Subject: Swivelling bench vise for school and repair workshops

Hello,

We equip school workshops and small repair shops, and need a bench vise for general sawing, filing and drilling. We expect to sell 20,000 a year. It has to be cheap to make, but it must survive careless users.

It should hold work up to 135 mm thick, gripped over at least 135 mm of width, with 60 mm of free depth below the top of the jaws. A 200 N pull on the handle should give at least 8 kN at the jaws, whether the screw is freshly greased or has only a little oil left. The grip must stay when the hand lets go. Closing by 100 mm should take no more than 30 turns. Some users will put a tube on the handle, so no casting or screw may break at 30 kN. Gripping surfaces wear, and users must be able to renew them with a hand tool.

The vise must turn to any direction on its base and be locked from above without tools. A 300 N sideways push on the work must not turn it. We also want a flat place of at least 75 x 75 mm for light hammering; allow for 1.5 kN there.

Our bench tops are already drilled for four M12 bolts on a 138 mm square. The front pair of holes is 26 mm from the bench edge, and the base may not overhang that edge. The jaws may stand no more than 210 mm above the bench. As the handle turns, nothing on it may reach more than 190 mm from its centre of rotation, to spare the users' knees.

Shut, the vise must be no longer than 420 mm from front to back, to suit our cartons. One person has to lift it onto the bench, so please keep it under 17 kg. It will be used indoors, among metal filings and oily hands.

Regards,
Workshop equipment purchasing

The designer's answer:

**What the brief turns into**

Heights are from the bench, and distances forward are from the swivel axis with the jaws shut. I take 152 mm (6 in) for both jaw width and opening. The middle of the grip is at 175.5 mm and the screw at 77.5 mm, so every newton of grip bends the vise over a 98 mm lever. For the tube on the handle I size at 35.6 kN, a reserve over the 30 kN asked.

**Carrying the grip around the work**

1. *A hollow beam in a closed tunnel.* The moving jaw and its beam are one casting, sliding through the body. A solid beam would be simpler, but the channel saves about 2,500 mm² of section over 329 mm, or 6 kg. With a solid beam the vise would pass 17 kg. The channel also roofs the greased thread against filings.

2. *Beam section.* It is 60 mm wide and 65.5 mm high, with 6 mm walls that thicken to 13.5 mm rails at the bottom. The second moment is about 727,000 mm⁴. At 35.6 kN the lower edge carries 35,600 x 98 x 36.7 / 727,000 = 176 MPa.

3. *Ductile iron for body and moving jaw.* EN-GJS-500-7 has a proof stress of 320 MPa. The edge of the moving jaw's throat is the worst place. I estimate that it just reaches proof stress at 35.6 kN, so about 270 MPa at 30 kN. Ordinary grey iron could crack there.

4. *Guides.* Only the top 11.5 mm of the beam's sides is machined as a side guide, 62 mm wide. Play is 0.3 mm in width and height. Fully open, the tail still lies 108 mm under the tunnel roof. The tail sets the shut length, 383 mm.

**Getting force from one hand**

5. *Tr20 x 4 screw.* It needs 25 turns for 100 mm; a 3 mm pitch would need 33 and fail the brief. The lead angle is 4°, below the friction angle of about 6° even when greased, so the grip holds.

6. *Handle.* A 9 mm rod, 190 mm long, gives a 163 mm lever at the middle of its knob, or 32.6 N m from 200 N. With friction of 0.10, the thread takes 1.58 mm of effective radius: 32,600 / 1.58 = 20.6 kN in the screw. Guide friction leaves about 18 kN at the jaws when fully open. So 200 x 35.6 / 18 = 396 N on the bare handle would reach the limit load, and the rod must bend before that. An 11.5 mm rod of the same wire would hold out to about 710 N. In the 9 mm rod, 200 N makes 30 N m at the edge of the screw head, or 419 MPa. The wire is ordered with a yield stress of 420 to 480 MPa, so the rod folds at 58 N m at most, which is 389 N. That is close to the limit, and a test with a tube must show that the rod bends before the castings do. If it doesn't, the moving jaw's throat must be thickened, since a thinner rod would yield at 200 N.

7. *Rolling thrust bearing.* With only oil, at friction of 0.17, a plain hardened washer under the screw head would leave about 6.1 kN at the jaws. Even a handle reaching the full 190 mm, pulled at the middle of its knob, would give only 6.9 kN. A needle bearing, 20 x 35 mm between two hardened washers, costs more but takes almost no torque. The thread's 2.25 mm alone then leaves 32,600 / 2.25 = 14.5 kN in the screw, or about 11 kN at the jaws. The bearing is rated at about 46 kN at rest, against the 41 kN of point 8. It is sunk in the jaw's front, under a 50 x 6 mm cover washer whose rim runs in a greased recess and keeps filings off. Behind the bearing 11 mm of front wall remains, where I estimate 115 MPa at the limit load.

8. *A separate nut.* A thread cut in the body would have to line up exactly with the tunnel, and wear would scrap the body. The nut stands on the tunnel floor with a 23.9 mm peg in a 24 mm hole. The peg takes the thrust and lets the nut swing into line with the screw before an M12 bolt clamps it. Guide friction raises the screw's pull to 41 kN at the limit load, which puts 91 MPa of shear in the peg. In the screw's 15 mm relief it makes 41,000 / 177 = 232 MPa, or about 290 MPa with the thread's torque; normalised C45 breaks at 580 MPa or more.

9. *Return and stop.* A spring behind the front wall carries the jaw out and takes up end play. Its preload is 6.8 N/mm x 16 mm, or about 110 N. Without a stop, the screw would leave the nut about 52 mm past full stroke, and the jaw could come out and fall on someone's feet. A 23 mm washer, bolted to the screw's end, therefore meets the back of the nut 5 mm past full stroke. A 200 N pull on the handle loads it with about 13 kN, and its M8 bolt has a proof load of 21 kN. But the 389 N that folds the rod would make it 25 kN, so the bolt must go from class 8.8 to 10.9 (30 kN) before release.

**Turning and locking on a drilled bench**

10. *A ring wedged under a lip.* Teeth would allow only fixed steps, and a centre bolt can't be reached from above. Two M10 lock screws therefore pull a conical ring up under the base's lip, while the body's foot presses on top.

11. *Why a cone.* A hand force of 100 N on each lock bar gives about 5 kN in total. The sideways push makes 300 N x 0.234 m = 70 N m. With oil on the faces (friction 0.08) a flat ring would hold 58 N m; the 30° cone brings it to 86 N m. Dry, at 0.12, it is 128 N m.

12. *Base.* Its flange is 170 mm across, ending 10 mm short of the bench edge. It isn't in the path of the jaw force, so grey iron will do.

**Surfaces that take the wear**

13. *Inserts.* Two identical hardened C45 bars, 152 x 19 x 9 mm, are each held by two M6 countersunk screws. A hexagon key renews them.

14. *Anvil.* It is about 90 x 86 mm, over a 16.2 mm roof. At 1.5 kN, a 50 mm strip of roof across the tunnel sees about 11 MPa.

**Making 20,000 a year**

- Body and moving jaw: sand cast on their sides round cores, with 1.5° of draft and 2.5 mm of stock on the main working faces. The tunnel is broached first and is the datum for the body's milling. The moving jaw's guides are milled.
- Base and clamp ring: sand cast flat and turned. The base's bore and cone are cut in one chucking, so they share an axis. The cones stay bare and dry.
- Nut: sand cast with a solid barrel, milled, bored, spot-faced at the back and threaded.
- Lead screw: headed from wire, thread cut, cross-drilled, its end drilled and tapped.
- Handle, lock screws and lock bars: drawn wire or rod, headed or pinched. Soft zinc moves with the steel when the last ends are formed.
- Inserts: forged, milled all over, toothed, hardened, ground on the back.
- Nameplate: blanked from aluminium strip.
- Spring: cold coiled.
- Bought: needle thrust bearing and its cover washer, plain washer, slotted spring pin, stop washer and M8 bolt, M12 bolt and lock washer, insert screws, nameplate pins.
- Castings are painted, with working faces masked, except the nut, which is only oiled. The lead screw, lock screws, handle and lock bars are zinc plated.

**Putting it together**

1. Lay the clamp ring on the bench and lower the base over it.
2. Fit the fixed insert and nameplate to the body. Drop the nut's peg into the tunnel floor, unbolted.
3. Fit the other insert and the greased thrust bearing to the moving jaw. Slide its greased beam into the tunnel.
4. With the jaw wide open, pass the plain washer edgewise between the rails, then the spring.
5. Put the handle through the screw head and form its second knob. Slide the cover washer up to the head. Wind the greased screw through spring and washer into the nut.
6. Turn the vise over, hold the spring back and drive the spring pin through the screw. Through the open tail of the beam, bolt the stop washer to the screw's end, to 25 N m; the bolt has a thread-locking patch.
7. Wind the jaws shut so that the screw lines up the nut, then tighten the M12 bolt to 80 N m.
8. Fit the lock bars and pinch their ends. Set the body on the base and run in both lock screws.

**Against the brief**

| Target | Verdict |
|---|---|
| Work 135 mm thick, 135 mm wide | Met: 152 and 152 mm |
| Free depth 60 mm | Met: about 70 mm at the moving jaw's face |
| 8 kN from 200 N, greased | Met by calculation: about 18 kN |
| 8 kN from 200 N, oiled | Met by calculation: about 11 kN |
| Grip stays | Met: 4° lead angle |
| 100 mm in 30 turns | Met: 25 |
| Nothing breaks at 30 kN | To be tested; the throat edge has little reserve |
| Renewable grip | Met: hexagon key |
| Any direction, locked from above without tools | Turning and locking met: no stop on the swivel, two hand bars. Winding over the bench is open |
| 300 N sideways | To be tested; 86 N m calculated with oil, 70 needed |
| Hammering flat 75 x 75 mm, 1.5 kN | Met: about 90 x 86 mm, 11 MPa |
| Bench holes and edge | Met: 138 mm square, 10 mm inside the edge |
| Jaw height 210 mm | Met: 185 mm |
| Handle reach 190 mm | Met: 168 mm |
| Shut length 420 mm | Met: 383 mm |
| Under 17 kg | About 14.7 kg estimated; to be weighed |
| Cheap to make | Not costed; prices at 20,000 a year are needed before release |

Weak spots that I accept, except the handle's, which stays open:

- The thrust bearing is covered but not sealed, and needs fresh grease from time to time.
- A lock bar can't pass the body wall, so it is slid through its head after each half turn.
- Swivelled in over the bench, the handle can't make full turns: half its length is 95 mm and its axis is only 77.5 mm up. It needs a shorter rod that stays centred as it spins, with the oiled grip worked out again, or your agreement to part turns there, which I don't have yet.
- The nut's thread runs out in a thin edge at the rear, and the milled edges round the anvil have no chamfer. Both need care in deburring.

design.py (build123d, millimetres) builds the pieces and their assembly, and ends with product, the parts list, where each made piece names the folder of its shop programs. Its other words: bodies: what moves as one, the first standing still; joins: how the copies of a body hold; joints: a tree, each at 0 in the pose drawn; after: joints that move first; holds_by: the pair that keeps a setting, or hand, or load; stops: copies that meet at the end of a range; couples: gears, screws, belts and cables; springs: their two ends; order: each copy with the way it comes from, and how far; show: about six seconds of the product at work; stands: false if it is held, hung or bolted down; mounted: what a wall, door or bench holds; set: formed after fitting; edge: stands at a table's edge; yearly: how many are made in a year; spec: the ratings, loads, sizes and flows of such a product; turn: leaves its place by turning; lead: screwed in along its way.

FILE: design.py
"""Swivel-base bench vise. The castings are drawn about the swivel axis at bench level, with the jaws shut."""
import math

from build123d import *


# Castings: the base in grey iron, the others in ductile iron EN-GJS-500-7
DRAFT, STOCK, EDGE, BLEND = 1.5, 2.5, 2, 3  # draft angle, machining stock, outside and inside radii

# Base
BASE_R, BASE_H, FLANGE_R, FLANGE_H, COVE = 77, 27, 85, 15, 5
EAR_PITCH, EAR_R, EAR_BLEND, EAR_HOLE = 138, 14, 10, 13  # holes for M12 bench bolts
BASE_PARTING = FLANGE_H - EDGE
LIP_R, LIP_Z, ROOM_R, CONE = 68.5, 18, 73.5, 30  # under the lip is a cone, into which the clamp ring wedges

# The body's pilot and the clamp ring, which both turn in the lip
PILOT_R, PILOT_H, PILOT_GAP = LIP_R - 0.1, 4, 100  # two segments under the foot
SPIGOT_R, RING_R, RING_BORE_R, BOSS_R = LIP_R - 0.3, 72.5, 62, 11
RING_Z, RING_TOP = 5, BASE_H - PILOT_H - 1  # the gap under the pilot lets the locks pinch the lip

# Jaws and inserts
JAW_W, JAW_FACE, OPENING, THROAT_Z, FLARE_Z = 152, 81.5, 152, 149, 146
BAR_BACK, BAR_LIP, BAR_Z, BAR_TOP = 24, 3, 154.5, 184  # back and lip lie so far behind the gripping face
BAR_W = 150  # 1 mm inside each end of the insert, so that the mill can hold it
INSERT_T, INSERT_H, INSERT_HEEL, STEP_Z = 9, 19, 1.5, 166
INSERT_Z = STEP_Z + INSERT_H / 2
TOOTH_PITCH, TOOTH_ANGLE, TOOTH_DEPTH, GROOVES, VEE = INSERT_H / 6, 30, 1, 35, 1.8  # crossed 90 degree vee grooves
TOOTH_SHIFT = TOOTH_PITCH / 4  # of the middle groove, from the middle of the face
INSERT_PITCH, INSERT_HOLE, CSK_D, CSK_SUNK = 75, 6.6, 13.5, 1.2  # for ISO 10642 M6
INSERT_M, INSERT_SCREW_L, INSERT_TAP_DEPTH, INSERT_DRILL, INSERT_DRILL_DEPTH = 6, 16, 9.8, 5, 11.3

# Body
FOOT_TOP, WALL_Y = 40, 39
BODY_FRONT, BODY_REAR, KNEE_Z, FRONT_LEAN, REAR_LEAN = 78, -41.5, 54, 13.5, 29
ANVIL_X0, ANVIL_X1, ANVIL_W, ANVIL_Z, ANVIL_TOP, VALLEY_Z = -89, 1.5, 86, 117.5, 130, 126
THROAT_R, BODY_DOME, BODY_DOME_R, BODY_FLARE_R = 17, (119, 0, 64), 131.5, 18
SHELF_X, SHELF_W = -61, 58
RIB_H, RIB_W, RIB_INSET, RIB_TOP, RIB_TAPER, RIB_COVE = 8, 21, 1.5, 133, 15, 24  # the heavy rib along the front edge
STRIP_H, STRIP_W, STRIP_TAPER = 2, 16, 30  # the low rib along the rear edge
ROOF_HOLLOW_W = 56
ROOF_HOLLOW = [(11, 100, 5), (48, 100, 5), (48, 172, 8), (11, 123, 8)]

# Moving jaw, and its beam in the tunnel
FLOOR_Z, BEAM_TOP, GUIDE_H = 48, 113.5, 11.5
BEAM_W, GUIDE_W, PLAY = 60, 62, 0.3
TUNNEL_W, TUNNEL_TOP = GUIDE_W + PLAY, BEAM_TOP + PLAY
BEAM_REAR, GUIDE_END, JAW_FRONT = -197.5, 63.5, 147.5
NECK_X, NECK_R, NECK_TOP_R, BROW_Z = 98.5, 28, 12, 115
NECK_Y, NECK_Z, JAW_DOME, JAW_DOME_R, JAW_FLARE_R = 43, 121, (31, 0, 85), 126, 30
CHANNEL_W, CHANNEL_TOP, CHANNEL_R, CHANNEL_END = 48, 106.5, 12, 131.5
RAIL_GAP, RAIL_Z, RAIL_TOP, RAIL_START, RAIL_FULL = 33, 60, 66, -160, -115  # the walls thicken into rails where the beam is bent most
NECK_HOLLOW = [(106, 70, 5), (131, 70, 5), (131, 150, 10), (106, 178, 8)]

# Lead screw, with an ISO 2904 Tr20 x 4 thread, and its handle
SCREW_Z, HEAD_D, HEAD_L, HANDLE_AT, CHAMFER = 77.5, 26, 33, 18, 1
SCREW_D, SCREW_L, SCREW_HOLE, HEAD_FILLET = 20, 307, 21, 0.4
PITCH, FLANK, THREAD_L, RELIEF_W, RELIEF_D, ROOT_D, ROOT_W = 4, 30, 212, 8, 15, 15.5, 1.4
HANDLE_D, HANDLE_L, HANDLE_HOLE, KNOB_D, KNOB_L = 9, 190, 9.5, 15, 9.5  # the rod bends before the castings do
HANDLE_TILT, HANDLE_OFF = 10, -8

# Needle thrust bearing AXK 2035 between two AS 2035 washers, sunk in the jaw's front; a DIN 6340 M20 washer under the screw's head covers it
THRUST_D, THRUST_BORE, THRUST_T, SEAT_D = 35, 20.1, 4, 36
COVER_D, COVER_BORE, COVER_T, COVER_SEAT_D, COVER_SEAT, COVER_GAP = 50, 21, 6, 52, 1.5, 0.5  # the cover turns in a shallow recess, clear of its floor
SEAT_X = JAW_FRONT - COVER_SEAT + COVER_GAP - THRUST_T
HEAD_X = SEAT_X + THRUST_T + COVER_T

# Spring, ISO 7089 M20 washer and ISO 8752 slotted spring pin
SPRING_D, SPRING_WIRE, SPRING_COILS, SPRING_L, SPRING_FREE = 27, 2.5, 4, 25, 41
WASHER_D, WASHER_BORE, WASHER_T = 37, 21, 3
PIN_HOLE, PIN_D, PIN_BORE, PIN_L = 4, 4, 2.4, 30
WASHER_X = CHANNEL_END - SPRING_L - WASHER_T
PIN_AT = HEAD_X - WASHER_X + PIN_D / 2  # from the head

# Screw nut, on the tunnel's broached floor: it swings on its peg into line with the screw, and is then bolted from below
NUT_REAR, NUT_HEEL_TOP = -54.5, 54
NUT_FRONT, NUT_FOOT_TOP, NUT_W, NUT_RAMP = 50, 65, 28, 12
NUT_L, NUT_D, NUT_BORE, NUT_ROOT_D, NUT_ROOT_W, NUT_MOUTH_D = 48, 32, 16, 20.5, 1.4, 21
PEG_X, PEG_D, PEG_L, PEG_HOLE = 34, 23.9, 10, 24  # the peg takes the thrust
BOLT_X, BOLT_M, BOLT_PITCH, BOLT_L, BOLT_HOLE = -10, 12, 1.75, 40, 12.5  # a close hole, so that the nut can't be bolted askew
SPLIT_WASHER_D, SPLIT_WASHER_BORE, SPLIT_WASHER_T = 21.1, 12.2, 2.5  # DIN 127 B

# Stop on the screw's end: a DIN 6340 M8 washer and its bolt, which meet the nut's spot-faced back
STOP_M, STOP_L, STOP_TAP_DEPTH, STOP_DRILL, STOP_DRILL_DEPTH = 8, 16, 14, 6.8, 17
STOP_D, STOP_BORE, STOP_T, SPOT_D, SPOT = 23, 8.4, 4, 24, 0.5
STOP_X = NUT_FRONT - NUT_L + SPOT

# Swivel locks
LOCK_Y, LOCK_HEAD_D, LOCK_HEAD_H, LOCK_BAR_AT = 58, 19, 24, 15.5
LOCK_Z, LOCK_SEAT_D = 36.5, 21  # a spot-faced seat in the drafted foot
LOCK_M, LOCK_PITCH, LOCK_L, LOCK_THREAD_L, LOCK_HOLE = 10, 1.5, 30, 26, 11
LOCK_BAR_D, LOCK_BAR_L, LOCK_BAR_HOLE = 6, 70, 6.3
PINCH_L, PINCH_W, PINCH_T, PINCH_SLOPE, PINCH_NECK_D, PINCH_NECK_L = 6.5, 8, 4.5, 1.5, 5, 2

# Nameplate and its ISO 8746 grooved pins
PLATE_X, PLATE_Z, PLATE_L, PLATE_H, PLATE_T, PLATE_R, PLATE_HOLE = 3, 87, 47, 24, 0.8, 1, 2.5
RIVET_GRID = (PLATE_L - 6.5, PLATE_H - 6.5, 2, 2)
RIVET_D, RIVET_L, RIVET_HEAD_D, RIVET_HEAD_H, RIVET_DEPTH = 2, 4, 3.5, 1.2, 4.5
PLATE_SEAT = Plane.XZ.offset(WALL_Y).shift_origin((PLATE_X, -WALL_Y, PLATE_Z))

FAR = 400  # beyond every piece
LOW = (Align.CENTER, Align.CENTER, Align.MIN)
HIGH = (Align.CENTER, Align.CENTER, Align.MAX)


def tan(degrees):
    return math.tan(math.radians(degrees))


def block(x0, x1, width, z0, z1):
    """A box that is centred on the middle plane."""
    return Solid.make_box(x1 - x0, width, z1 - z0, Plane((x0, -width / 2, z0)))


def outline(corners):
    """A face from (x, y, radius) corners."""
    with BuildSketch() as sketch:
        Polygon(*[c[:2] for c in corners], align=None)
        for x, y, radius in corners:
            if radius:
                fillet(sketch.vertices().sort_by_distance((x, y, 0))[0], radius)
    face = sketch.face()
    return face if face.normal_at().Z > 0 else -face


def slab(corners, width, edge=0):
    """The near half of a side outline, drafted from the parting on the middle plane."""
    with BuildPart() as part:
        extrude(Plane.XZ * outline(corners), width / 2, taper=DRAFT)
        if edge:
            fillet(part.faces().sort_by(Axis.Y)[0].edges(), edge)
    return part.part


def pad(x0, x1, width, z0, z1, corner=BLEND, edge=1):
    """The near half of a drafted slab with a rectangular side."""
    return slab([(x0, z0, corner), (x1, z0, corner), (x1, z1, corner), (x0, z1, corner)], width, edge)


def whole(half):
    return half + half.mirror(Plane.XZ)


def edge_near(part, *point):
    return min(part.edges(), key=lambda edge: edge.distance_to(point))


def jaw_blank(side, flank, dome, dome_r, dome_z):
    """The near half of a side outline, within a flank that flares out to the jaw's width, with a domed back above dome_z."""
    wide = BAR_W / 2 - 1
    with BuildPart() as blank:
        extrude(Plane.YZ.rotated((0, 0, 180)) * outline([(0, 0, 0), *flank, (wide, BAR_Z + 4, 0), (wide, FAR, 0), (0, FAR, 0)]), FAR, both=True)
        add(slab(side, JAW_W), mode=Mode.INTERSECT)
        fillet(blank.faces().filter_by(Plane.XZ).sort_by(Axis.Y)[1].edges().sort_by(Axis.Z)[0], EDGE)
        with BuildPart(mode=Mode.SUBTRACT):
            with Locations(Pos(0, 0, dome_z) * Rot(X=DRAFT)):
                Box(2 * FAR, FAR, FAR, align=LOW)
            with Locations(dome):
                Sphere(dome_r, rotation=(0, 0, 90), mode=Mode.SUBTRACT)
        rim = blank.faces().filter_by(GeomType.SPHERE).sort_by(SortBy.AREA)[-1].edges()
        fillet([e for e in rim if -e.center().Y > flank[0][0] - 2 * EDGE and dome_z + BLEND < e.center().Z < BAR_Z + 5], EDGE)
    return blank.part


def jaw_bar(side):
    """The bar that carries an insert; side is -1 on the body and 1 on the moving jaw."""
    x0, x1 = sorted((JAW_FACE + side * BAR_LIP, JAW_FACE + side * BAR_BACK))
    return pad(x0, x1, BAR_W, BAR_Z, BAR_TOP, corner=3.5)


def insert_seat(side):
    """The back of an insert: x along it, y up, z toward the work."""
    return Plane((JAW_FACE + side * INSERT_T, 0, INSERT_Z), x_dir=(0, -side, 0), z_dir=(-side, 0, 0))


def insert_step(side):
    """The step that is milled for an insert, and its two tapped holes."""
    with BuildPart(insert_seat(side)) as cut:
        with Locations((0, -INSERT_H / 2)):
            Box(FAR, 2 * INSERT_H, INSERT_T, align=(Align.CENTER, Align.MIN, Align.MIN))
        with GridLocations(INSERT_PITCH, 0, 2, 1):
            Cylinder(INSERT_M / 2, INSERT_TAP_DEPTH, align=HIGH)
            Cylinder(INSERT_DRILL / 2, INSERT_DRILL_DEPTH, align=HIGH)
    return cut.part


def thread_groove(root_d, root_w, open_d, start, turns):
    """Turns of a right-hand trapezoidal groove about z; its middle passes +x at z = start."""
    open_w = root_w + abs(open_d - root_d) * tan(FLANK / 2)
    with BuildPart() as turn:
        with BuildSketch(Plane.XZ):
            Polygon((root_d / 2, -root_w / 2), (open_d / 2, -open_w / 2), (open_d / 2, open_w / 2), (root_d / 2, root_w / 2), align=None)
        sweep(path=Edge.make_helix(PITCH, PITCH, root_d / 2), is_frenet=True)
    return [Pos(0, 0, start + k * PITCH) * turn.part for k in range(turns)]


def cone_z(r):
    """The height of the conical seat at a radius."""
    return LIP_Z - (r - LIP_R) / tan(CONE)


def base_casting():
    with BuildPart() as base:
        with BuildSketch(Plane.XY.offset(FLANGE_H)) as plan:
            Circle(FLANGE_R)
            for angle in (45, -45):
                SlotCenterToCenter(EAR_PITCH * math.sqrt(2), 2 * EAR_R, rotation=angle)
            fillet([v for v in plan.vertices() if abs(math.hypot(v.X, v.Y) - FLANGE_R) < 0.01 and min(abs(v.X), abs(v.Y)) > 1], EAR_BLEND)
        extrude(amount=-FLANGE_H - STOCK, taper=DRAFT)
        fillet(base.faces().sort_by(Axis.Z)[-1].edges(), EDGE)
        with BuildSketch(Plane.XZ):
            add(outline([(0, FLANGE_H, 0), (BASE_R + COVE + 0.5, FLANGE_H, 0), (BASE_R + (BASE_H - FLANGE_H) * tan(DRAFT), FLANGE_H + 0.5, COVE),
                         (BASE_R - STOCK * tan(DRAFT), BASE_H + STOCK, 0), (0, BASE_H + STOCK, 0)]))
        revolve(axis=Axis.Z)
        lip, room, flare = LIP_R - STOCK, ROOM_R - STOCK, BASE_H * tan(DRAFT)
        with BuildSketch(Plane.XZ):  # the hollow widens both ways from the parting
            add(outline([(0, -BASE_H, 0), (room + flare, -BASE_H, 0), (room, cone_z(ROOM_R), BLEND), (lip, BASE_PARTING, 0),
                         (lip + flare, BASE_PARTING + BASE_H, 0), (0, BASE_PARTING + BASE_H, 0)]))
        revolve(axis=Axis.Z, mode=Mode.SUBTRACT)
    return base.part


def make_base():
    with BuildPart() as base:
        add(base_casting())
        add(block(-FAR, FAR, FAR, 0, BASE_H), mode=Mode.INTERSECT)
        with BuildSketch(Plane.XZ):
            Polygon((0, 0), (ROOM_R, 0), (ROOM_R, cone_z(ROOM_R)), (LIP_R, LIP_Z), (LIP_R, BASE_H - CHAMFER), (LIP_R + CHAMFER, BASE_H), (0, BASE_H), align=None)
        revolve(axis=Axis.Z, mode=Mode.SUBTRACT)
        with GridLocations(EAR_PITCH, EAR_PITCH, 2, 2):
            Hole(EAR_HOLE / 2)
    return base.part


def ring_opening():
    """The clamp ring's cast bore between its two bosses, widening upward."""
    with BuildPart() as opening:
        with BuildSketch(Plane.XY.offset(RING_Z - STOCK)) as plan:
            Circle(RING_BORE_R)
            with GridLocations(0, 2 * LOCK_Y, 1, 2):
                Circle(BOSS_R, mode=Mode.SUBTRACT)
            fillet([v for v in plan.vertices() if min(abs(v.X), abs(v.Y)) > 1], COVE)
        extrude(amount=BASE_H, taper=-DRAFT)
    return opening.part


def make_clamp_ring():
    with BuildPart() as ring:
        with BuildSketch(Plane.XZ):
            Polygon((0, RING_Z), (RING_R, RING_Z), (RING_R, cone_z(RING_R)), (SPIGOT_R, cone_z(SPIGOT_R)), (SPIGOT_R, RING_TOP), (0, RING_TOP), align=None)
        revolve(axis=Axis.Z)
        add(ring_opening(), mode=Mode.SUBTRACT)
        with GridLocations(0, 2 * LOCK_Y, 1, 2):
            Hole(LOCK_M / 2)
    return ring.part


def front_x(z):
    return BODY_FRONT - (z - FLOOR_Z) * tan(FRONT_LEAN)


def rear_x(z):
    return BODY_REAR - (z - KNEE_Z) * tan(REAR_LEAN)


def front_rib(sole):
    """It grows from inside the wall, and sweeps back into the foot."""
    root, fore, aft = 4, RIB_INSET, RIB_INSET + RIB_W
    with BuildPart() as rib:
        extrude(Plane.XZ.offset(WALL_Y - root) * outline([
            (BODY_FRONT - fore, sole, 0), (BODY_FRONT - fore, FLOOR_Z, 20), (front_x(RIB_TOP) - fore, RIB_TOP, 0), (front_x(RIB_TOP) - aft, RIB_TOP, 0),
            (BODY_FRONT - aft, FLOOR_Z, RIB_COVE), (RIB_W, BASE_H + 3, 0), (RIB_W, sole, 0)]), RIB_H + root, taper=RIB_TAPER)
        chamfer(rib.faces().sort_by(Axis.Y)[0].edges().sort_by(Axis.Z)[-1], RIB_H - EDGE)
        fillet([e for e in rib.edges() if e.center().Y < root - WALL_Y - 0.1 and e.center().Z > FOOT_TOP], 1.5)
    return rib.part


def rear_rib():
    top, fore, aft = ANVIL_Z + 5, RIB_INSET + STRIP_W, RIB_INSET
    with BuildPart() as rib:
        extrude(Plane.XZ.offset(WALL_Y - STRIP_H) * outline([
            (BODY_REAR + aft, KNEE_Z, 0), (BODY_REAR + fore, KNEE_Z, 0), (rear_x(top) + fore, top, 0), (rear_x(top) + aft, top, 0)]), 2 * STRIP_H, taper=STRIP_TAPER)
    return rib.part


def foot(sole):
    """The round foot with two pads for its pilot, and the rear shelf that carries the beam's tail."""
    inner = PILOT_GAP / 2 - STOCK - 1
    with BuildPart() as disc:
        add(pad(-FAR, FAR, FAR / 2, sole, FOOT_TOP, edge=0))
        add([pad(x0, x1, FAR / 2, sole - PILOT_H + 1, FOOT_TOP - COVE, edge=0) for x0, x1 in ((-FAR, -inner), (inner, FAR))])
        Cylinder(BASE_R, FAR, mode=Mode.INTERSECT)
        fillet(edge_near(disc, 0, -BASE_R, FOOT_TOP), EDGE)
        add(pad(SHELF_X, 0, SHELF_W, BASE_H + STOCK, FLOOR_Z + STOCK))
        fillet(edge_near(disc, SHELF_X, -SHELF_W / 4, FOOT_TOP), BLEND)
    return disc.part


def valley():
    """The cove at the anvil's front edge, which runs into the back of the jaw as a round groove."""
    x, z, top = ANVIL_X1 - 0.1, VALLEY_Z - 0.1, ANVIL_TOP + 1
    return slab([(x - COVE, ANVIL_Z, 0), (x + COVE, ANVIL_Z, 0), (x + COVE, z, 0), (x, z, 3.5), (x, top, 0), (x - COVE, top, 0)], 2 * WALL_Y)


def body_casting():
    """The body's outside, with its machining stock."""
    sole, lip, crown = BASE_H - STOCK - BASE_R * tan(DRAFT), JAW_FACE - BAR_LIP - 1, BAR_TOP - 0.5
    side = [(BODY_REAR, sole, BLEND), (BODY_FRONT, sole, BLEND), (BODY_FRONT, FLOOR_Z, 20), (front_x(THROAT_Z), THROAT_Z, THROAT_R),
            (lip, BAR_Z + 4, 0), (lip - 4, crown, 0), (rear_x(crown), crown, 0), (BODY_REAR, KNEE_Z, 8)]
    with BuildPart() as body:
        add(jaw_blank(side, [(WALL_Y, 0, 0), (WALL_Y, FLARE_Z, BODY_FLARE_R)], BODY_DOME, BODY_DOME_R, VALLEY_Z))
        fillet(edge_near(body, ANVIL_X1 + BLEND, -WALL_Y / 2, VALLEY_Z), COVE)
        add(jaw_bar(-1))
        fillet(edge_near(body, JAW_FACE - BAR_BACK, -WALL_Y, INSERT_Z), BLEND)
        add([front_rib(sole + 1.2), foot(sole)])
        fillet([edge_near(body, 0, -WALL_Y, FOOT_TOP), edge_near(body, front_x(PLATE_Z) - RIB_W, -WALL_Y, PLATE_Z)], EDGE)
        add(pad(ANVIL_X0, ANVIL_X1, ANVIL_W, ANVIL_Z, ANVIL_TOP + STOCK + 1))
        fillet(edge_near(body, BODY_REAR, -WALL_Y, ANVIL_Z), EDGE)
        add([rear_rib(), valley()])
    return whole(body.part)


def roof_hollow():
    """Cored off the tunnel, up into the fixed jaw."""
    return whole(slab(ROOF_HOLLOW, ROOF_HOLLOW_W, BLEND))


def make_body():
    with BuildPart() as body:
        add(body_casting())
        add([block(-FAR, FAR, FAR, 0, BASE_H), block(-FAR, ANVIL_X1, FAR, ANVIL_TOP, FAR)], mode=Mode.SUBTRACT)
        with BuildSketch(Plane.XY.offset(BASE_H)):
            Circle(PILOT_R)
            Rectangle(PILOT_GAP, FAR, mode=Mode.SUBTRACT)
        extrude(amount=-PILOT_H)
        add([block(-FAR, FAR, TUNNEL_W, FLOOR_Z, TUNNEL_TOP), roof_hollow(), insert_step(-1)], mode=Mode.SUBTRACT)
        with Locations((0, 0, LOCK_Z)), GridLocations(0, 2 * LOCK_Y, 1, 2):
            Cylinder(LOCK_SEAT_D / 2, COVE, align=LOW, mode=Mode.SUBTRACT)
            Cylinder(LOCK_HOLE / 2, LOCK_L, align=HIGH, mode=Mode.SUBTRACT)
        for x, d in ((PEG_X, PEG_HOLE), (BOLT_X, BOLT_HOLE)):
            with Locations((x, 0, FLOOR_Z)):
                Hole(d / 2, FLOOR_Z - BASE_H)
        with Locations(PLATE_SEAT), GridLocations(*RIVET_GRID):
            Hole(RIVET_D / 2, RIVET_DEPTH)
    return body.part

def jaw_casting():
    """The moving jaw's outside, with its machining stock."""
    sole = FLOOR_Z - STOCK - BEAM_W / 2 * tan(DRAFT)
    lip, crown, brow = JAW_FACE + BAR_LIP + 1, BAR_TOP - 0.5, JAW_FRONT + 10
    with BuildPart() as jaw:
        side = [(BEAM_REAR, sole, BLEND), (JAW_FRONT, sole, BLEND), (JAW_FRONT, BROW_Z, BLEND), (brow, BROW_Z + 7, 0), (brow, crown, 0), (lip + 4, crown, 0),
                (lip, BAR_Z + 3, 0), (NECK_X, THROAT_Z + 2, NECK_TOP_R), (NECK_X, BEAM_TOP - 0.5, NECK_R), (BEAM_REAR, BEAM_TOP - 0.5, BLEND)]
        add(jaw_blank(side, [(BEAM_W / 2, 0, 0), (BEAM_W / 2, NECK_Z, 20), (NECK_Y, FLARE_Z, JAW_FLARE_R)], JAW_DOME, JAW_DOME_R, BROW_Z))
        add(jaw_bar(1))
        fillet(edge_near(jaw, JAW_FACE + BAR_BACK, -JAW_W / 3, INSERT_Z), EDGE)
        add(pad(BEAM_REAR + 1, GUIDE_END, GUIDE_W + 2 * STOCK, BEAM_TOP - GUIDE_H - 1, BEAM_TOP + STOCK + 1))
        fillet(edge_near(jaw, 0, -BEAM_W / 2, BEAM_TOP - GUIDE_H), EDGE)
    return whole(jaw.part)


def channel(rear, bottom):
    """The beam's cored hollow, with its arched roof; at the front it runs up into the jaw."""
    half, gap = CHANNEL_W / 2, RAIL_GAP / 2
    side = [(gap, bottom, 0), (gap, RAIL_Z, BLEND), (half, RAIL_TOP, COVE), (half, CHANNEL_TOP, CHANNEL_R)]
    with BuildPart() as hollow:
        extrude(Plane.YZ.offset(rear) * outline(side + [(-y, z, r) for y, z, r in reversed(side)]), CHANNEL_END - rear)
        fillet([e for e in hollow.faces().sort_by(Axis.X)[-1].edges() if e.center().Z > bottom + 1], EDGE)
        with BuildSketch(Plane.XY.offset(bottom)):  # the rails taper out toward the tail
            Polygon((rear, -half), (RAIL_START, -half), (RAIL_FULL, -gap), (RAIL_FULL, gap), (RAIL_START, half), (rear, half), align=None)
        extrude(amount=SCREW_Z - bottom)
        add(whole(slab(NECK_HOLLOW, CHANNEL_W - 2, BLEND)))
    return hollow.part

def make_moving_jaw():
    with BuildPart() as jaw:
        add(jaw_casting())
        add([block(-FAR, FAR, FAR, 0, FLOOR_Z), channel(-FAR, 0), insert_step(1)], mode=Mode.SUBTRACT)
        with BuildPart(mode=Mode.SUBTRACT):  # top and side guides
            add(block(-FAR, GUIDE_END + 1, FAR, 0, BAR_Z))
            add(block(-FAR, FAR, GUIDE_W, 0, BEAM_TOP), mode=Mode.SUBTRACT)
        with Locations(Plane.YZ.offset(JAW_FRONT + 1).shift_origin((JAW_FRONT + 1, 0, SCREW_Z))):
            CounterBoreHole(SCREW_HOLE / 2, SEAT_D / 2, JAW_FRONT + 1 - SEAT_X, JAW_FRONT - WASHER_X)
            Hole(COVER_SEAT_D / 2, COVER_SEAT + 1)
    return jaw.part


def nut_casting():
    """The nut with a solid barrel, stock on its sole and front, and a square pad for the peg."""
    rear, front, sole, end, shoulder = NUT_FRONT - NUT_L, NUT_FRONT + STOCK, FLOOR_Z - STOCK, FLOOR_Z - PEG_L - STOCK, BOLT_X - BOLT_M
    fore, aft = PEG_X + PEG_D / 2 + STOCK, PEG_X - PEG_D / 2 - STOCK
    with BuildPart() as nut:
        with Locations((0, 0, SCREW_Z)):
            Cylinder(NUT_D / 2, FAR, rotation=(0, 90, 0))
        add(pad(rear, front, 2 * NUT_D, 0, FAR, edge=0), mode=Mode.INTERSECT)
        add(slab([(NUT_REAR, sole, EDGE), (aft, sole, EDGE), (aft, end, EDGE), (fore, end, EDGE), (fore, sole, EDGE), (front, sole, EDGE), (front, SCREW_Z, 0), (rear, SCREW_Z, 0),
                  (rear, NUT_FOOT_TOP, EDGE), (shoulder, NUT_FOOT_TOP, COVE), (shoulder - NUT_RAMP, NUT_HEEL_TOP, COVE), (NUT_REAR, NUT_HEEL_TOP, EDGE)], NUT_W))
    return whole(nut.part)


SCREW_AXIS = Location(Plane((0, 0, SCREW_Z), x_dir=(0, 1, 0), z_dir=(1, 0, 0)))  # z along the screw
THREAD_START = -SCREW_L - PITCH  # where the screw's groove passes its +x
NUT_START = NUT_FRONT - NUT_L - 2 * PITCH + (HEAD_X + THREAD_START + PITCH * (0.5 - HANDLE_TILT / 360) - NUT_FRONT + NUT_L) % PITCH


def make_screw_nut():
    with BuildPart() as nut:
        add(nut_casting())
        add(block(-FAR, NUT_FRONT, FAR, FLOOR_Z, FAR), mode=Mode.INTERSECT)
        with Locations((PEG_X, 0, FLOOR_Z)):
            Cylinder(PEG_D / 2, PEG_L, align=HIGH)
        chamfer(nut.faces().sort_by(Axis.Z)[0].edges(), CHAMFER / 2)
        with Locations((BOLT_X, 0, FLOOR_Z)):
            Hole(BOLT_M / 2)
        with Locations(SCREW_AXIS * Pos(0, 0, NUT_FRONT)):
            CounterSinkHole(NUT_BORE / 2, NUT_MOUTH_D / 2, counter_sink_angle=90)
        with Locations(SCREW_AXIS * Pos(0, 0, STOP_X)):
            Cylinder(SPOT_D / 2, COVE, align=HIGH, mode=Mode.SUBTRACT)
        with Locations(SCREW_AXIS):
            add(thread_groove(NUT_ROOT_D, NUT_ROOT_W, NUT_BORE - 0.4, NUT_START, NUT_L // PITCH + 3), mode=Mode.SUBTRACT)
    return nut.part


def make_lead_screw():
    """Along z, with the head on z = 0."""
    r, root, relief = SCREW_D / 2, RELIEF_D / 2, THREAD_L - SCREW_L
    with BuildPart() as screw:
        with BuildSketch(Plane.XZ):
            add(outline([(0, HEAD_L, 0), (HEAD_D / 2, HEAD_L, CHAMFER), (HEAD_D / 2, 0, HEAD_FILLET), (r, 0, HEAD_FILLET), (r, relief + RELIEF_W, 0), (root, relief + RELIEF_W, 0),
                         (root, relief, 0), (r, relief, 0), (r, -SCREW_L + r - root, 0), (root, -SCREW_L, 0), (0, -SCREW_L, 0)]))
        revolve(axis=Axis.Z)
        add(thread_groove(ROOT_D, ROOT_W, SCREW_D + 0.4, THREAD_START, THREAD_L // PITCH + 2), mode=Mode.SUBTRACT)
        with Locations(Plane.YZ.shift_origin((0, 0, HANDLE_AT))):
            Cylinder(HANDLE_HOLE / 2, HEAD_D + 2, mode=Mode.SUBTRACT)
        with Locations(Plane.XZ.shift_origin((0, 0, -PIN_AT))):
            Cylinder(PIN_HOLE / 2, HEAD_D, mode=Mode.SUBTRACT)
        with Locations((0, 0, -SCREW_L)):
            Cylinder(STOP_M / 2, STOP_TAP_DEPTH, align=LOW, mode=Mode.SUBTRACT)
            Cylinder(STOP_DRILL / 2, STOP_DRILL_DEPTH, align=LOW, mode=Mode.SUBTRACT)
    return screw.part


def handle_section(tail):
    """Half a section of the rod, from its tail to the top of one knob."""
    r, end = HANDLE_D / 2, HANDLE_L / 2
    with BuildSketch() as section:
        with BuildLine():
            rod = Polyline((r, end), (0, end), (0, tail), (r, tail), (r, end - KNOB_L))
            ThreePointArc(rod @ 1, (KNOB_D / 2, end - KNOB_L / 2), rod @ 0)
        make_face()
    return section.face()


def make_handle():
    with BuildPart() as handle:
        revolve(Plane.XZ * handle_section(0), Axis.Z)
        mirror(about=Plane.XY)
    return handle.part


def serrated(blank):
    """Each groove is a square, VEE across, that stands on its corner."""
    with BuildPart() as bar:
        add(blank)
        for angle in (TOOTH_ANGLE, -TOOTH_ANGLE):
            with Locations((0, TOOTH_SHIFT, INSERT_T - TOOTH_DEPTH + VEE / math.sqrt(2))), GridLocations(0, TOOTH_PITCH, 1, GROOVES), Locations(Rot(Z=angle)):
                Box(2 * JAW_W, VEE, VEE, rotation=(45, 0, 0), mode=Mode.SUBTRACT)
    return bar.part


def make_jaw_insert():
    with BuildPart() as insert:
        add(serrated(block(-JAW_W / 2, JAW_W / 2, INSERT_H, 0, INSERT_T)))
        fillet(edge_near(insert, 0, -INSERT_H / 2, 0), INSERT_HEEL)
        with Locations((0, 0, INSERT_T - CSK_SUNK)), GridLocations(INSERT_PITCH, 0, 2, 1):
            CounterSinkHole(INSERT_HOLE / 2, CSK_D / 2, counter_sink_angle=90)
    return insert.part


def make_lock_screw():
    with BuildPart() as screw:
        Cylinder(LOCK_HEAD_D / 2, LOCK_HEAD_H, align=LOW)
        fillet(screw.edges().filter_by(GeomType.CIRCLE), HEAD_FILLET * 2)
        Cylinder(LOCK_M / 2, LOCK_L, align=HIGH)
        chamfer(screw.edges().sort_by(Axis.Z)[0], CHAMFER)
        with Locations((0, 0, LOCK_BAR_AT)):
            Cylinder(LOCK_BAR_HOLE / 2, 2 * LOCK_HEAD_D, rotation=(0, 90, 0), mode=Mode.SUBTRACT)
    return screw.part


def make_lock_bar():
    end, pinch, neck = LOCK_BAR_L / 2, LOCK_BAR_L / 2 - PINCH_L, PINCH_NECK_D / 2
    with BuildPart() as bar:
        with BuildSketch(Plane.XZ):
            Polygon((0, 0), (LOCK_BAR_D / 2, 0), (LOCK_BAR_D / 2, pinch - PINCH_NECK_L), (neck, pinch - PINCH_NECK_L / 2), (neck, pinch), (PINCH_W / 2, pinch + PINCH_SLOPE),
                    (PINCH_W / 2, end - PINCH_SLOPE), (neck, end), (0, end), align=None)
        revolve(axis=Axis.Z)
        with Locations((0, 0, pinch)), GridLocations(0, PINCH_T + PINCH_W, 1, 2):
            Box(PINCH_W, PINCH_W, PINCH_L, align=LOW, mode=Mode.SUBTRACT)
        mirror(about=Plane.XY)
    return bar.part


def make_nameplate():
    with BuildPart() as plate:
        with BuildSketch():
            RectangleRounded(PLATE_L, PLATE_H, PLATE_R)
            with GridLocations(*RIVET_GRID):
                Circle(PLATE_HOLE / 2, mode=Mode.SUBTRACT)
        extrude(amount=PLATE_T)
    return plate.part


def make_ring(outer, bore, length):
    with BuildPart() as ring:
        Cylinder(outer / 2, length, align=LOW)
        Hole(bore / 2)
    return ring.part


def make_spring():
    return make_ring(SPRING_D, SPRING_D - 2 * SPRING_WIRE, SPRING_L)


def make_washer():
    return make_ring(WASHER_D, WASHER_BORE, WASHER_T)


def make_thrust_bearing():
    """The needle cage and its two washers, as one ring."""
    return make_ring(THRUST_D, THRUST_BORE, THRUST_T)


def make_bearing_cover():
    return make_ring(COVER_D, COVER_BORE, COVER_T)


def make_stop_washer():
    return make_ring(STOP_D, STOP_BORE, STOP_T)


def make_split_washer():
    """Pressed flat."""
    with BuildPart() as washer:
        add(make_ring(SPLIT_WASHER_D, SPLIT_WASHER_BORE, SPLIT_WASHER_T))
        Box(SPLIT_WASHER_D, 1, SPLIT_WASHER_T, align=(Align.MIN, Align.CENTER, Align.MIN), mode=Mode.SUBTRACT)
    return washer.part


def make_spring_pin():
    """As its hole squeezes it."""
    with BuildPart() as pin:
        add(make_ring(PIN_D, PIN_BORE, PIN_L))
        Box(PIN_D, 0.5, PIN_L, align=(Align.MIN, Align.CENTER, Align.MIN), mode=Mode.SUBTRACT)
    return pin.part


def make_drive_rivet():
    with BuildPart() as rivet:
        with BuildSketch(Plane.XZ):
            with BuildLine():
                head = TangentArc((0, RIVET_HEAD_H), (RIVET_HEAD_D / 2, 0), tangent=(1, 0))
                Polyline(head @ 1, (RIVET_D / 2, 0), (RIVET_D / 2, -RIVET_L), (0, -RIVET_L), head @ 0)
            make_face()
        revolve(axis=Axis.Z)
    return rivet.part


def make_insert_screw():
    head_d, socket, socket_depth = 2.24 * INSERT_M, 4, 2.5
    with BuildPart() as screw:
        Cylinder(INSERT_M / 2, INSERT_SCREW_L, align=HIGH)
        Cone(INSERT_M / 2, head_d / 2, (head_d - INSERT_M) / 2, align=HIGH)
        with BuildSketch():
            RegularPolygon(socket / 2, 6, major_radius=False)
        extrude(amount=-socket_depth, mode=Mode.SUBTRACT)
    return screw.part


def hexagon_bolt(d, length, flats, head_h):
    with BuildPart() as bolt:
        with BuildSketch():
            RegularPolygon(flats / 2, 6, major_radius=False)
        extrude(amount=head_h)
        Cylinder(d / 2, length, align=HIGH)
    return bolt.part


def make_nut_bolt():
    return hexagon_bolt(BOLT_M, BOLT_L, 18, 7.5)


def make_stop_bolt():
    return hexagon_bolt(STOP_M, STOP_L, 13, 5.3)


if __name__ == "__main__":
    opened = Pos(OPENING, 0, 0)
    spindle = opened * SCREW_AXIS * Pos(0, 0, HEAD_X) * Rot(Z=HANDLE_TILT)
    seats = [Location(insert_seat(-1)), opened * Location(insert_seat(1))]
    locks = [Rot(Z=angle) * Pos(0, -LOCK_Y, LOCK_Z) for angle in (0, 180)]
    insert, insert_screw, lock_screw, lock_bar, rivet = make_jaw_insert(), make_insert_screw(), make_lock_screw(), make_lock_bar(), make_drive_rivet()
    assembly = Compound(children=[
        Location() * make_base(),  # Base-1
        Location() * make_clamp_ring(),  # Clamp ring-1
        Location() * make_body(),  # Body-1
        Location() * make_screw_nut(),  # Screw nut-1
        Pos(BOLT_X, 0, BASE_H - SPLIT_WASHER_T) * make_split_washer(),  # Spring lock washer-1
        Pos(BOLT_X, 0, BASE_H - SPLIT_WASHER_T) * Rot(X=180) * make_nut_bolt(),  # Nut bolt-1
        opened * make_moving_jaw(),  # Moving jaw-1
        opened * SCREW_AXIS * Pos(0, 0, SEAT_X) * make_thrust_bearing(),  # Thrust bearing-1
        spindle * Pos(0, 0, -COVER_T) * make_bearing_cover(),  # Bearing cover-1
        spindle * make_lead_screw(),  # Lead screw-1
        spindle * Pos(HANDLE_OFF, 0, HANDLE_AT) * Rot(Y=90) * make_handle(),  # Handle-1
        opened * SCREW_AXIS * Pos(0, 0, CHANNEL_END - SPRING_L) * make_spring(),  # Spring-1
        opened * SCREW_AXIS * Pos(0, 0, WASHER_X) * make_washer(),  # Washer-1
        spindle * Pos(0, 0, -PIN_AT) * Rot(X=90) * Pos(0, 0, -PIN_L / 2) * make_spring_pin(),  # Spring pin-1
        spindle * Pos(0, 0, -SCREW_L - STOP_T) * make_stop_washer(),  # Stop washer-1
        spindle * Pos(0, 0, -SCREW_L - STOP_T) * Rot(X=180) * make_stop_bolt(),  # Stop bolt-1
        *[seat * insert for seat in seats],  # Jaw insert
        *[seat * Pos(x, 0, INSERT_T - CSK_SUNK) * insert_screw for seat in seats for x in (-INSERT_PITCH / 2, INSERT_PITCH / 2)],  # Insert screw
        *[lock * lock_screw for lock in locks],  # Lock screw
        *[lock * Pos(0, 0, LOCK_BAR_AT) * Rot(Y=90) * lock_bar for lock in locks],  # Lock bar
        Location(PLATE_SEAT) * make_nameplate(),  # Nameplate-1
        *[Location(PLATE_SEAT) * hole * Pos(0, 0, PLATE_T) * rivet for hole in GridLocations(*RIVET_GRID).local_locations],  # Drive rivet
    ])

PAINT, BRIGHT = "#707070 paint", "zinc steel"
RIVETS = [f"Drive rivet-{n}" for n in range(1, 5)]
LOCKS = {1: -1, 2: 1}  # and the side that each is on
TURN = 360 / PITCH  # degrees of the screw for 1 mm of the jaw
OVERRUN = STOP_X + SCREW_L - HEAD_X - OPENING  # from the full opening until the stop washer meets the nut
ALONG_HANDLE = [0, math.cos(math.radians(HANDLE_TILT)), math.sin(math.radians(HANDLE_TILT))]
HANDLE_TRAVEL = HANDLE_L / 2 - KNOB_L - HEAD_D / 2 + (HANDLE_HOLE - HANDLE_D) / 4
BAR_TRAVEL = LOCK_BAR_L / 2 - PINCH_L + PINCH_SLOPE * (LOCK_BAR_HOLE - PINCH_NECK_D) / (PINCH_W - PINCH_NECK_D) - LOCK_HEAD_D / 2
EASE = 180  # a lock turns so far before its bar must be slid through
DROP = LOCK_PITCH * EASE / 360  # of the clamp ring
EASED = {f"{joint} {n}": value for joint, value in (("bar", -BAR_TRAVEL), ("lock", EASE)) for n in LOCKS}
product = {
    "name": "Swivel-base bench vise, 152 mm",
    "yearly": 20000,
    "pieces": {
        "Base": {"folder": "base", "material": "cast iron", "finish": PAINT},
        "Clamp ring": {"folder": "clamp_ring", "material": "ductile iron", "finish": PAINT,
                       "threads": [{"male": False, "d": LOCK_M, "pitch": LOCK_PITCH, "from": [0, y, RING_TOP], "to": [0, y, RING_Z]} for y in (-LOCK_Y, LOCK_Y)]},
        "Body": {"folder": "body", "material": "ductile iron", "finish": PAINT},
        "Screw nut": {"folder": "screw_nut", "material": "ductile iron", "finish": "cast iron",
                      "threads": [{"male": False, "d": BOLT_M, "pitch": BOLT_PITCH, "from": [BOLT_X, 0, FLOOR_Z], "to": [BOLT_X, 0, NUT_FOOT_TOP]}]},
        "Moving jaw": {"folder": "moving_jaw", "material": "ductile iron", "finish": PAINT},
        "Lead screw": {"folder": "lead_screw", "material": "steel C45", "finish": BRIGHT},
        "Handle": {"folder": "handle", "material": "steel C45", "finish": BRIGHT, "set": True},  # wire with a yield stress of 420 to 480 MPa
        "Spring": {"folder": "spring", "material": "spring steel", "finish": "blackened steel"},  # phosphated
        "Jaw insert": {"folder": "jaw_insert", "material": "steel C45", "finish": "steel"},
        "Lock screw": {"folder": "lock_screw", "material": "cold-heading steel C10C", "finish": BRIGHT,
                       "threads": [{"male": True, "d": LOCK_M, "pitch": LOCK_PITCH, "from": [0, 0, LOCK_THREAD_L - LOCK_L], "to": [0, 0, -LOCK_L]}]},
        "Lock bar": {"folder": "lock_bar", "material": "steel C45", "finish": BRIGHT, "set": True},
        "Nameplate": {"folder": "nameplate", "material": "aluminium 1050-H14", "finish": "aluminium"},
        "Nut bolt": {"bought": f"ISO4017 M{BOLT_M}x{BOLT_L}"},  # class 8.8, tightened to 80 N m
        "Spring lock washer": {"bought": "spring lock washer M12, DIN 127 B, 12.2 x 21.1 x 2.5", "material": "spring steel", "finish": "zinc steel", "grams": 4},
        "Insert screw": {"bought": f"ISO10642 M{INSERT_M}x{INSERT_SCREW_L}", "finish": "blackened steel"},  # with a thread-locking patch
        "Thrust bearing": {"bought": "needle thrust bearing AXK 2035 with two washers AS 2035, 20 x 35 x 4", "material": "bearing steel", "finish": "steel", "grams": 15},
        "Bearing cover": {"bought": "thick washer M20, DIN 6340, 21 x 50 x 6", "material": "steel C45", "finish": "blackened steel", "grams": 76},
        "Stop washer": {"bought": "thick washer M8, DIN 6340, 8.4 x 23 x 4", "material": "steel C45", "finish": "blackened steel", "grams": 11},
        "Stop bolt": {"bought": f"ISO4017 M{STOP_M}x{STOP_L}"},  # class 8.8, with a thread-locking patch, tightened to 25 N m
        "Washer": {"bought": "ISO7089 M20"},
        "Spring pin": {"bought": "slotted spring pin 4 x 30, ISO 8752", "material": "spring steel", "finish": "blackened steel", "grams": 1.7},
        "Drive rivet": {"bought": "grooved pin 2 x 4, round head, steel, ISO 8746", "material": "mild steel", "finish": "zinc steel", "grams": 0.15},
    },
    "bodies": {
        "base": ["Base-1"],
        "ring": ["Clamp ring-1"],
        "body": ["Body-1", "Screw nut-1", "Spring lock washer-1", "Nut bolt-1", "Jaw insert-1", "Insert screw-1", "Insert screw-2", "Nameplate-1", *RIVETS],
        "jaw": ["Moving jaw-1", "Jaw insert-2", "Insert screw-3", "Insert screw-4", "Thrust bearing-1", "Spring-1"],
        "screw": ["Lead screw-1", "Bearing cover-1", "Washer-1", "Spring pin-1", "Stop washer-1", "Stop bolt-1"],  # the washer is loose, and may slip on the pin or on the spring
        "handle": ["Handle-1"],
        **{f"lock {n}": [f"Lock screw-{n}"] for n in LOCKS},
        **{f"bar {n}": [f"Lock bar-{n}"] for n in LOCKS},
    },
    "joins": [*[[rivet, "Body-1", "press"] for rivet in RIVETS], ["Spring pin-1", "Lead screw-1", "press"]],

    "joints": [
        {"name": "swivel", "type": "hinge", "on": "base", "moves": "body", "at": [0, 0, BASE_H], "axis": [0, 0, 1], "holds_by": ["Clamp ring-1", "Base-1"],
         "after": {**EASED, "ring": -DROP}},
        {"name": "ring", "type": "slide", "on": "body", "moves": "ring", "at": [0, 0, LIP_Z], "axis": [0, 0, 1], "range": [-DROP, 0], "after": EASED,
         "holds_by": ["Lock screw-1", "Body-1"]},  # it hangs on both lock screws, and sinks as far as they are eased
        {"name": "jaw", "type": "slide", "on": "body", "moves": "jaw", "at": [0, 0, SCREW_Z], "axis": [1, 0, 0], "range": [-OPENING, OVERRUN]},
        {"name": "screw", "type": "hinge", "on": "jaw", "moves": "screw", "at": [OPENING + HEAD_X, 0, SCREW_Z], "axis": [1, 0, 0], "range": [-OPENING * TURN, OVERRUN * TURN],
         "holds_by": ["Washer-1", "Spring-1"]},  # the spring rubs on the washer; under load the thread locks itself
        {"name": "handle", "type": "slide", "on": "screw", "moves": "handle", "at": [OPENING + HEAD_X + HANDLE_AT, 0, SCREW_Z], "axis": ALONG_HANDLE,
         "range": [-HANDLE_TRAVEL - HANDLE_OFF, HANDLE_TRAVEL - HANDLE_OFF], "holds_by": "posed"},
        *[{"name": f"lock {n}", "type": "screw", "on": "ring", "moves": f"lock {n}", "at": [0, side * LOCK_Y, LOCK_Z], "axis": [0, 0, 1], "pitch": LOCK_PITCH,
           "range": [0, EASE], "after": {f"bar {n}": -BAR_TRAVEL}}  # no stop: it goes on by half turns, its bar slid through after each, until it comes out
          for n, side in LOCKS.items()],
        *[{"name": f"bar {n}", "type": "slide", "on": f"lock {n}", "moves": f"bar {n}", "at": [0, side * LOCK_Y, LOCK_Z + LOCK_BAR_AT], "axis": [-side, 0, 0],
           "range": [-BAR_TRAVEL, BAR_TRAVEL], "holds_by": "hand"} for n, side in LOCKS.items()],
    ],
    "couples": [{"follows": "jaw", "drive": "screw", "ratio": 1 / TURN, "between": ["Screw nut-1", "Lead screw-1"]}],
    "stops": [
        {"joint": "ring", "at": 0, "between": ["Clamp ring-1", "Base-1"]},
        {"joint": "ring", "at": -DROP, "between": ["Lock screw-1", "Body-1"]},
        {"joint": "jaw", "at": -OPENING, "between": ["Jaw insert-2", "Jaw insert-1"]},
        {"joint": "jaw", "at": OVERRUN, "between": ["Stop washer-1", "Screw nut-1"]},
        *[{"joint": "handle", "at": end * HANDLE_TRAVEL - HANDLE_OFF, "between": ["Handle-1", "Lead screw-1"]} for end in (-1, 1)],
        *[{"joint": f"bar {n}", "at": end * BAR_TRAVEL, "between": [f"Lock bar-{n}", f"Lock screw-{n}"]} for n in LOCKS for end in (-1, 1)],
    ],
    "springs": [{"copy": "Spring-1", "from": ["jaw", [OPENING + CHANNEL_END, 0, SCREW_Z]], "to": ["screw", [OPENING + CHANNEL_END - SPRING_L, 0, SCREW_Z]]}],
    "order": [
        {"put": ["Clamp ring-1"]},
        {"put": ["Base-1"], "from": [0, 0, 1], "travel": 40},
        {"group": "top", "steps": [
            {"put": ["Body-1"]},
            {"put": ["Jaw insert-1"], "from": [1, 0, 0], "travel": 20},
            {"put": ["Insert screw-1", "Insert screw-2"], "from": [1, 0, 0], "travel": 30},
            {"put": ["Nameplate-1"], "from": [0, -1, 0], "travel": 50},
            {"put": RIVETS, "from": [0, -1, 0], "travel": 50},
            {"put": ["Screw nut-1"], "path": [[0, 0, PEG_L + 2], [-150, 0, 0]]},  # free on its peg
            {"group": "jaw", "steps": [
                {"put": ["Moving jaw-1"]},
                {"put": ["Jaw insert-2"], "from": [-1, 0, 0], "travel": 20},
                {"put": ["Insert screw-3", "Insert screw-4"], "from": [-1, 0, 0], "travel": 30},
                {"put": ["Thrust bearing-1"], "from": [1, 0, 0], "travel": 20}]},  # packed with grease, which also holds it in its seat
            {"put": ["@jaw"], "from": [1, 0, 0], "travel": 140},  # its guides greased
            {"put": ["Washer-1"], "from": [0, 0, -1], "travel": 55, "turn": {"at": [OPENING + WASHER_X, 0, SCREW_Z], "axis": [0, 0, 1], "angle": 90}},  # edgewise between the rails
            {"put": ["Spring-1"], "from": [0, 0, -1], "travel": 50},
            {"group": "screw", "steps": [
                {"put": ["Lead screw-1"]},
                {"put": ["Handle-1"], "from": ALONG_HANDLE, "travel": HANDLE_L},
                {"put": ["Bearing cover-1"], "from": [-1, 0, 0], "travel": SCREW_L + 10}]},
            {"put": ["@screw"], "from": [1, 0, 0], "travel": SCREW_L + 10, "lead": PITCH, "at": [0, 0, SCREW_Z]},  # its thread greased
            {"put": ["Spring pin-1"], "from": [0, ALONG_HANDLE[2], -ALONG_HANDLE[1]], "travel": 55},  # driven in upside down, with the spring held back by pliers
            {"put": ["Stop washer-1"], "from": [-1, 0, 0], "travel": 110},  # through the beam's open tail
            {"put": ["Stop bolt-1"], "from": [-1, 0, 0], "travel": 110},
            {"put": ["Spring lock washer-1"], "from": [0, 0, -1], "travel": 10},
            {"put": ["Nut bolt-1"], "from": [0, 0, -1], "travel": 50}]},  # tightened with the jaws wound shut, when the screw has lined up the nut
        {"put": ["@top"], "from": [0, 0, 1], "travel": 30},
        *[step for n, side in LOCKS.items() for step in (
            {"group": f"lock {n}", "steps": [{"put": [f"Lock screw-{n}"]}, {"put": [f"Lock bar-{n}"], "from": [-side, 0, 0], "travel": 60}]},
            {"put": [f"@lock {n}"], "from": [0, 0, 1], "travel": 40})],
    ],
    "show": [
        {"move": {"screw": -OPENING * TURN}, "seconds": 3.5, "steady": True},
        {"move": {f"bar {n}": -BAR_TRAVEL for n in LOCKS}, "seconds": 0.4},
        {"move": {**EASED, "ring": -DROP}, "seconds": 0.6},
        {"move": {"swivel": -45}, "seconds": 1.1},
        {"move": {"ring": 0, **{f"lock {n}": 0 for n in LOCKS}}, "seconds": 0.6},
    ],

    "spec": {
        "size": [None, None, 178], "grams": 12700,
        "mates": [["Base-1", f"holes {EAR_PITCH}"]],
        "work": [{"drive": "screw", "by": "arm", "out": "jaw", "travel": OPENING, "newtons": 10000}],  # from 200 N on the handle, even with only a little oil left
        "loads": [{"joint": "jaw", "newtons": 35600},
                  {"on": "Body-1", "newtons": 2000, "way": [0, 0, -1], "at": [ANVIL_X0 / 2, 0, ANVIL_TOP]}],
    },
    "stands": False,
    "mounted": ["Base-1"],
    "edge": [1, 0, FLANGE_R + 10],
}
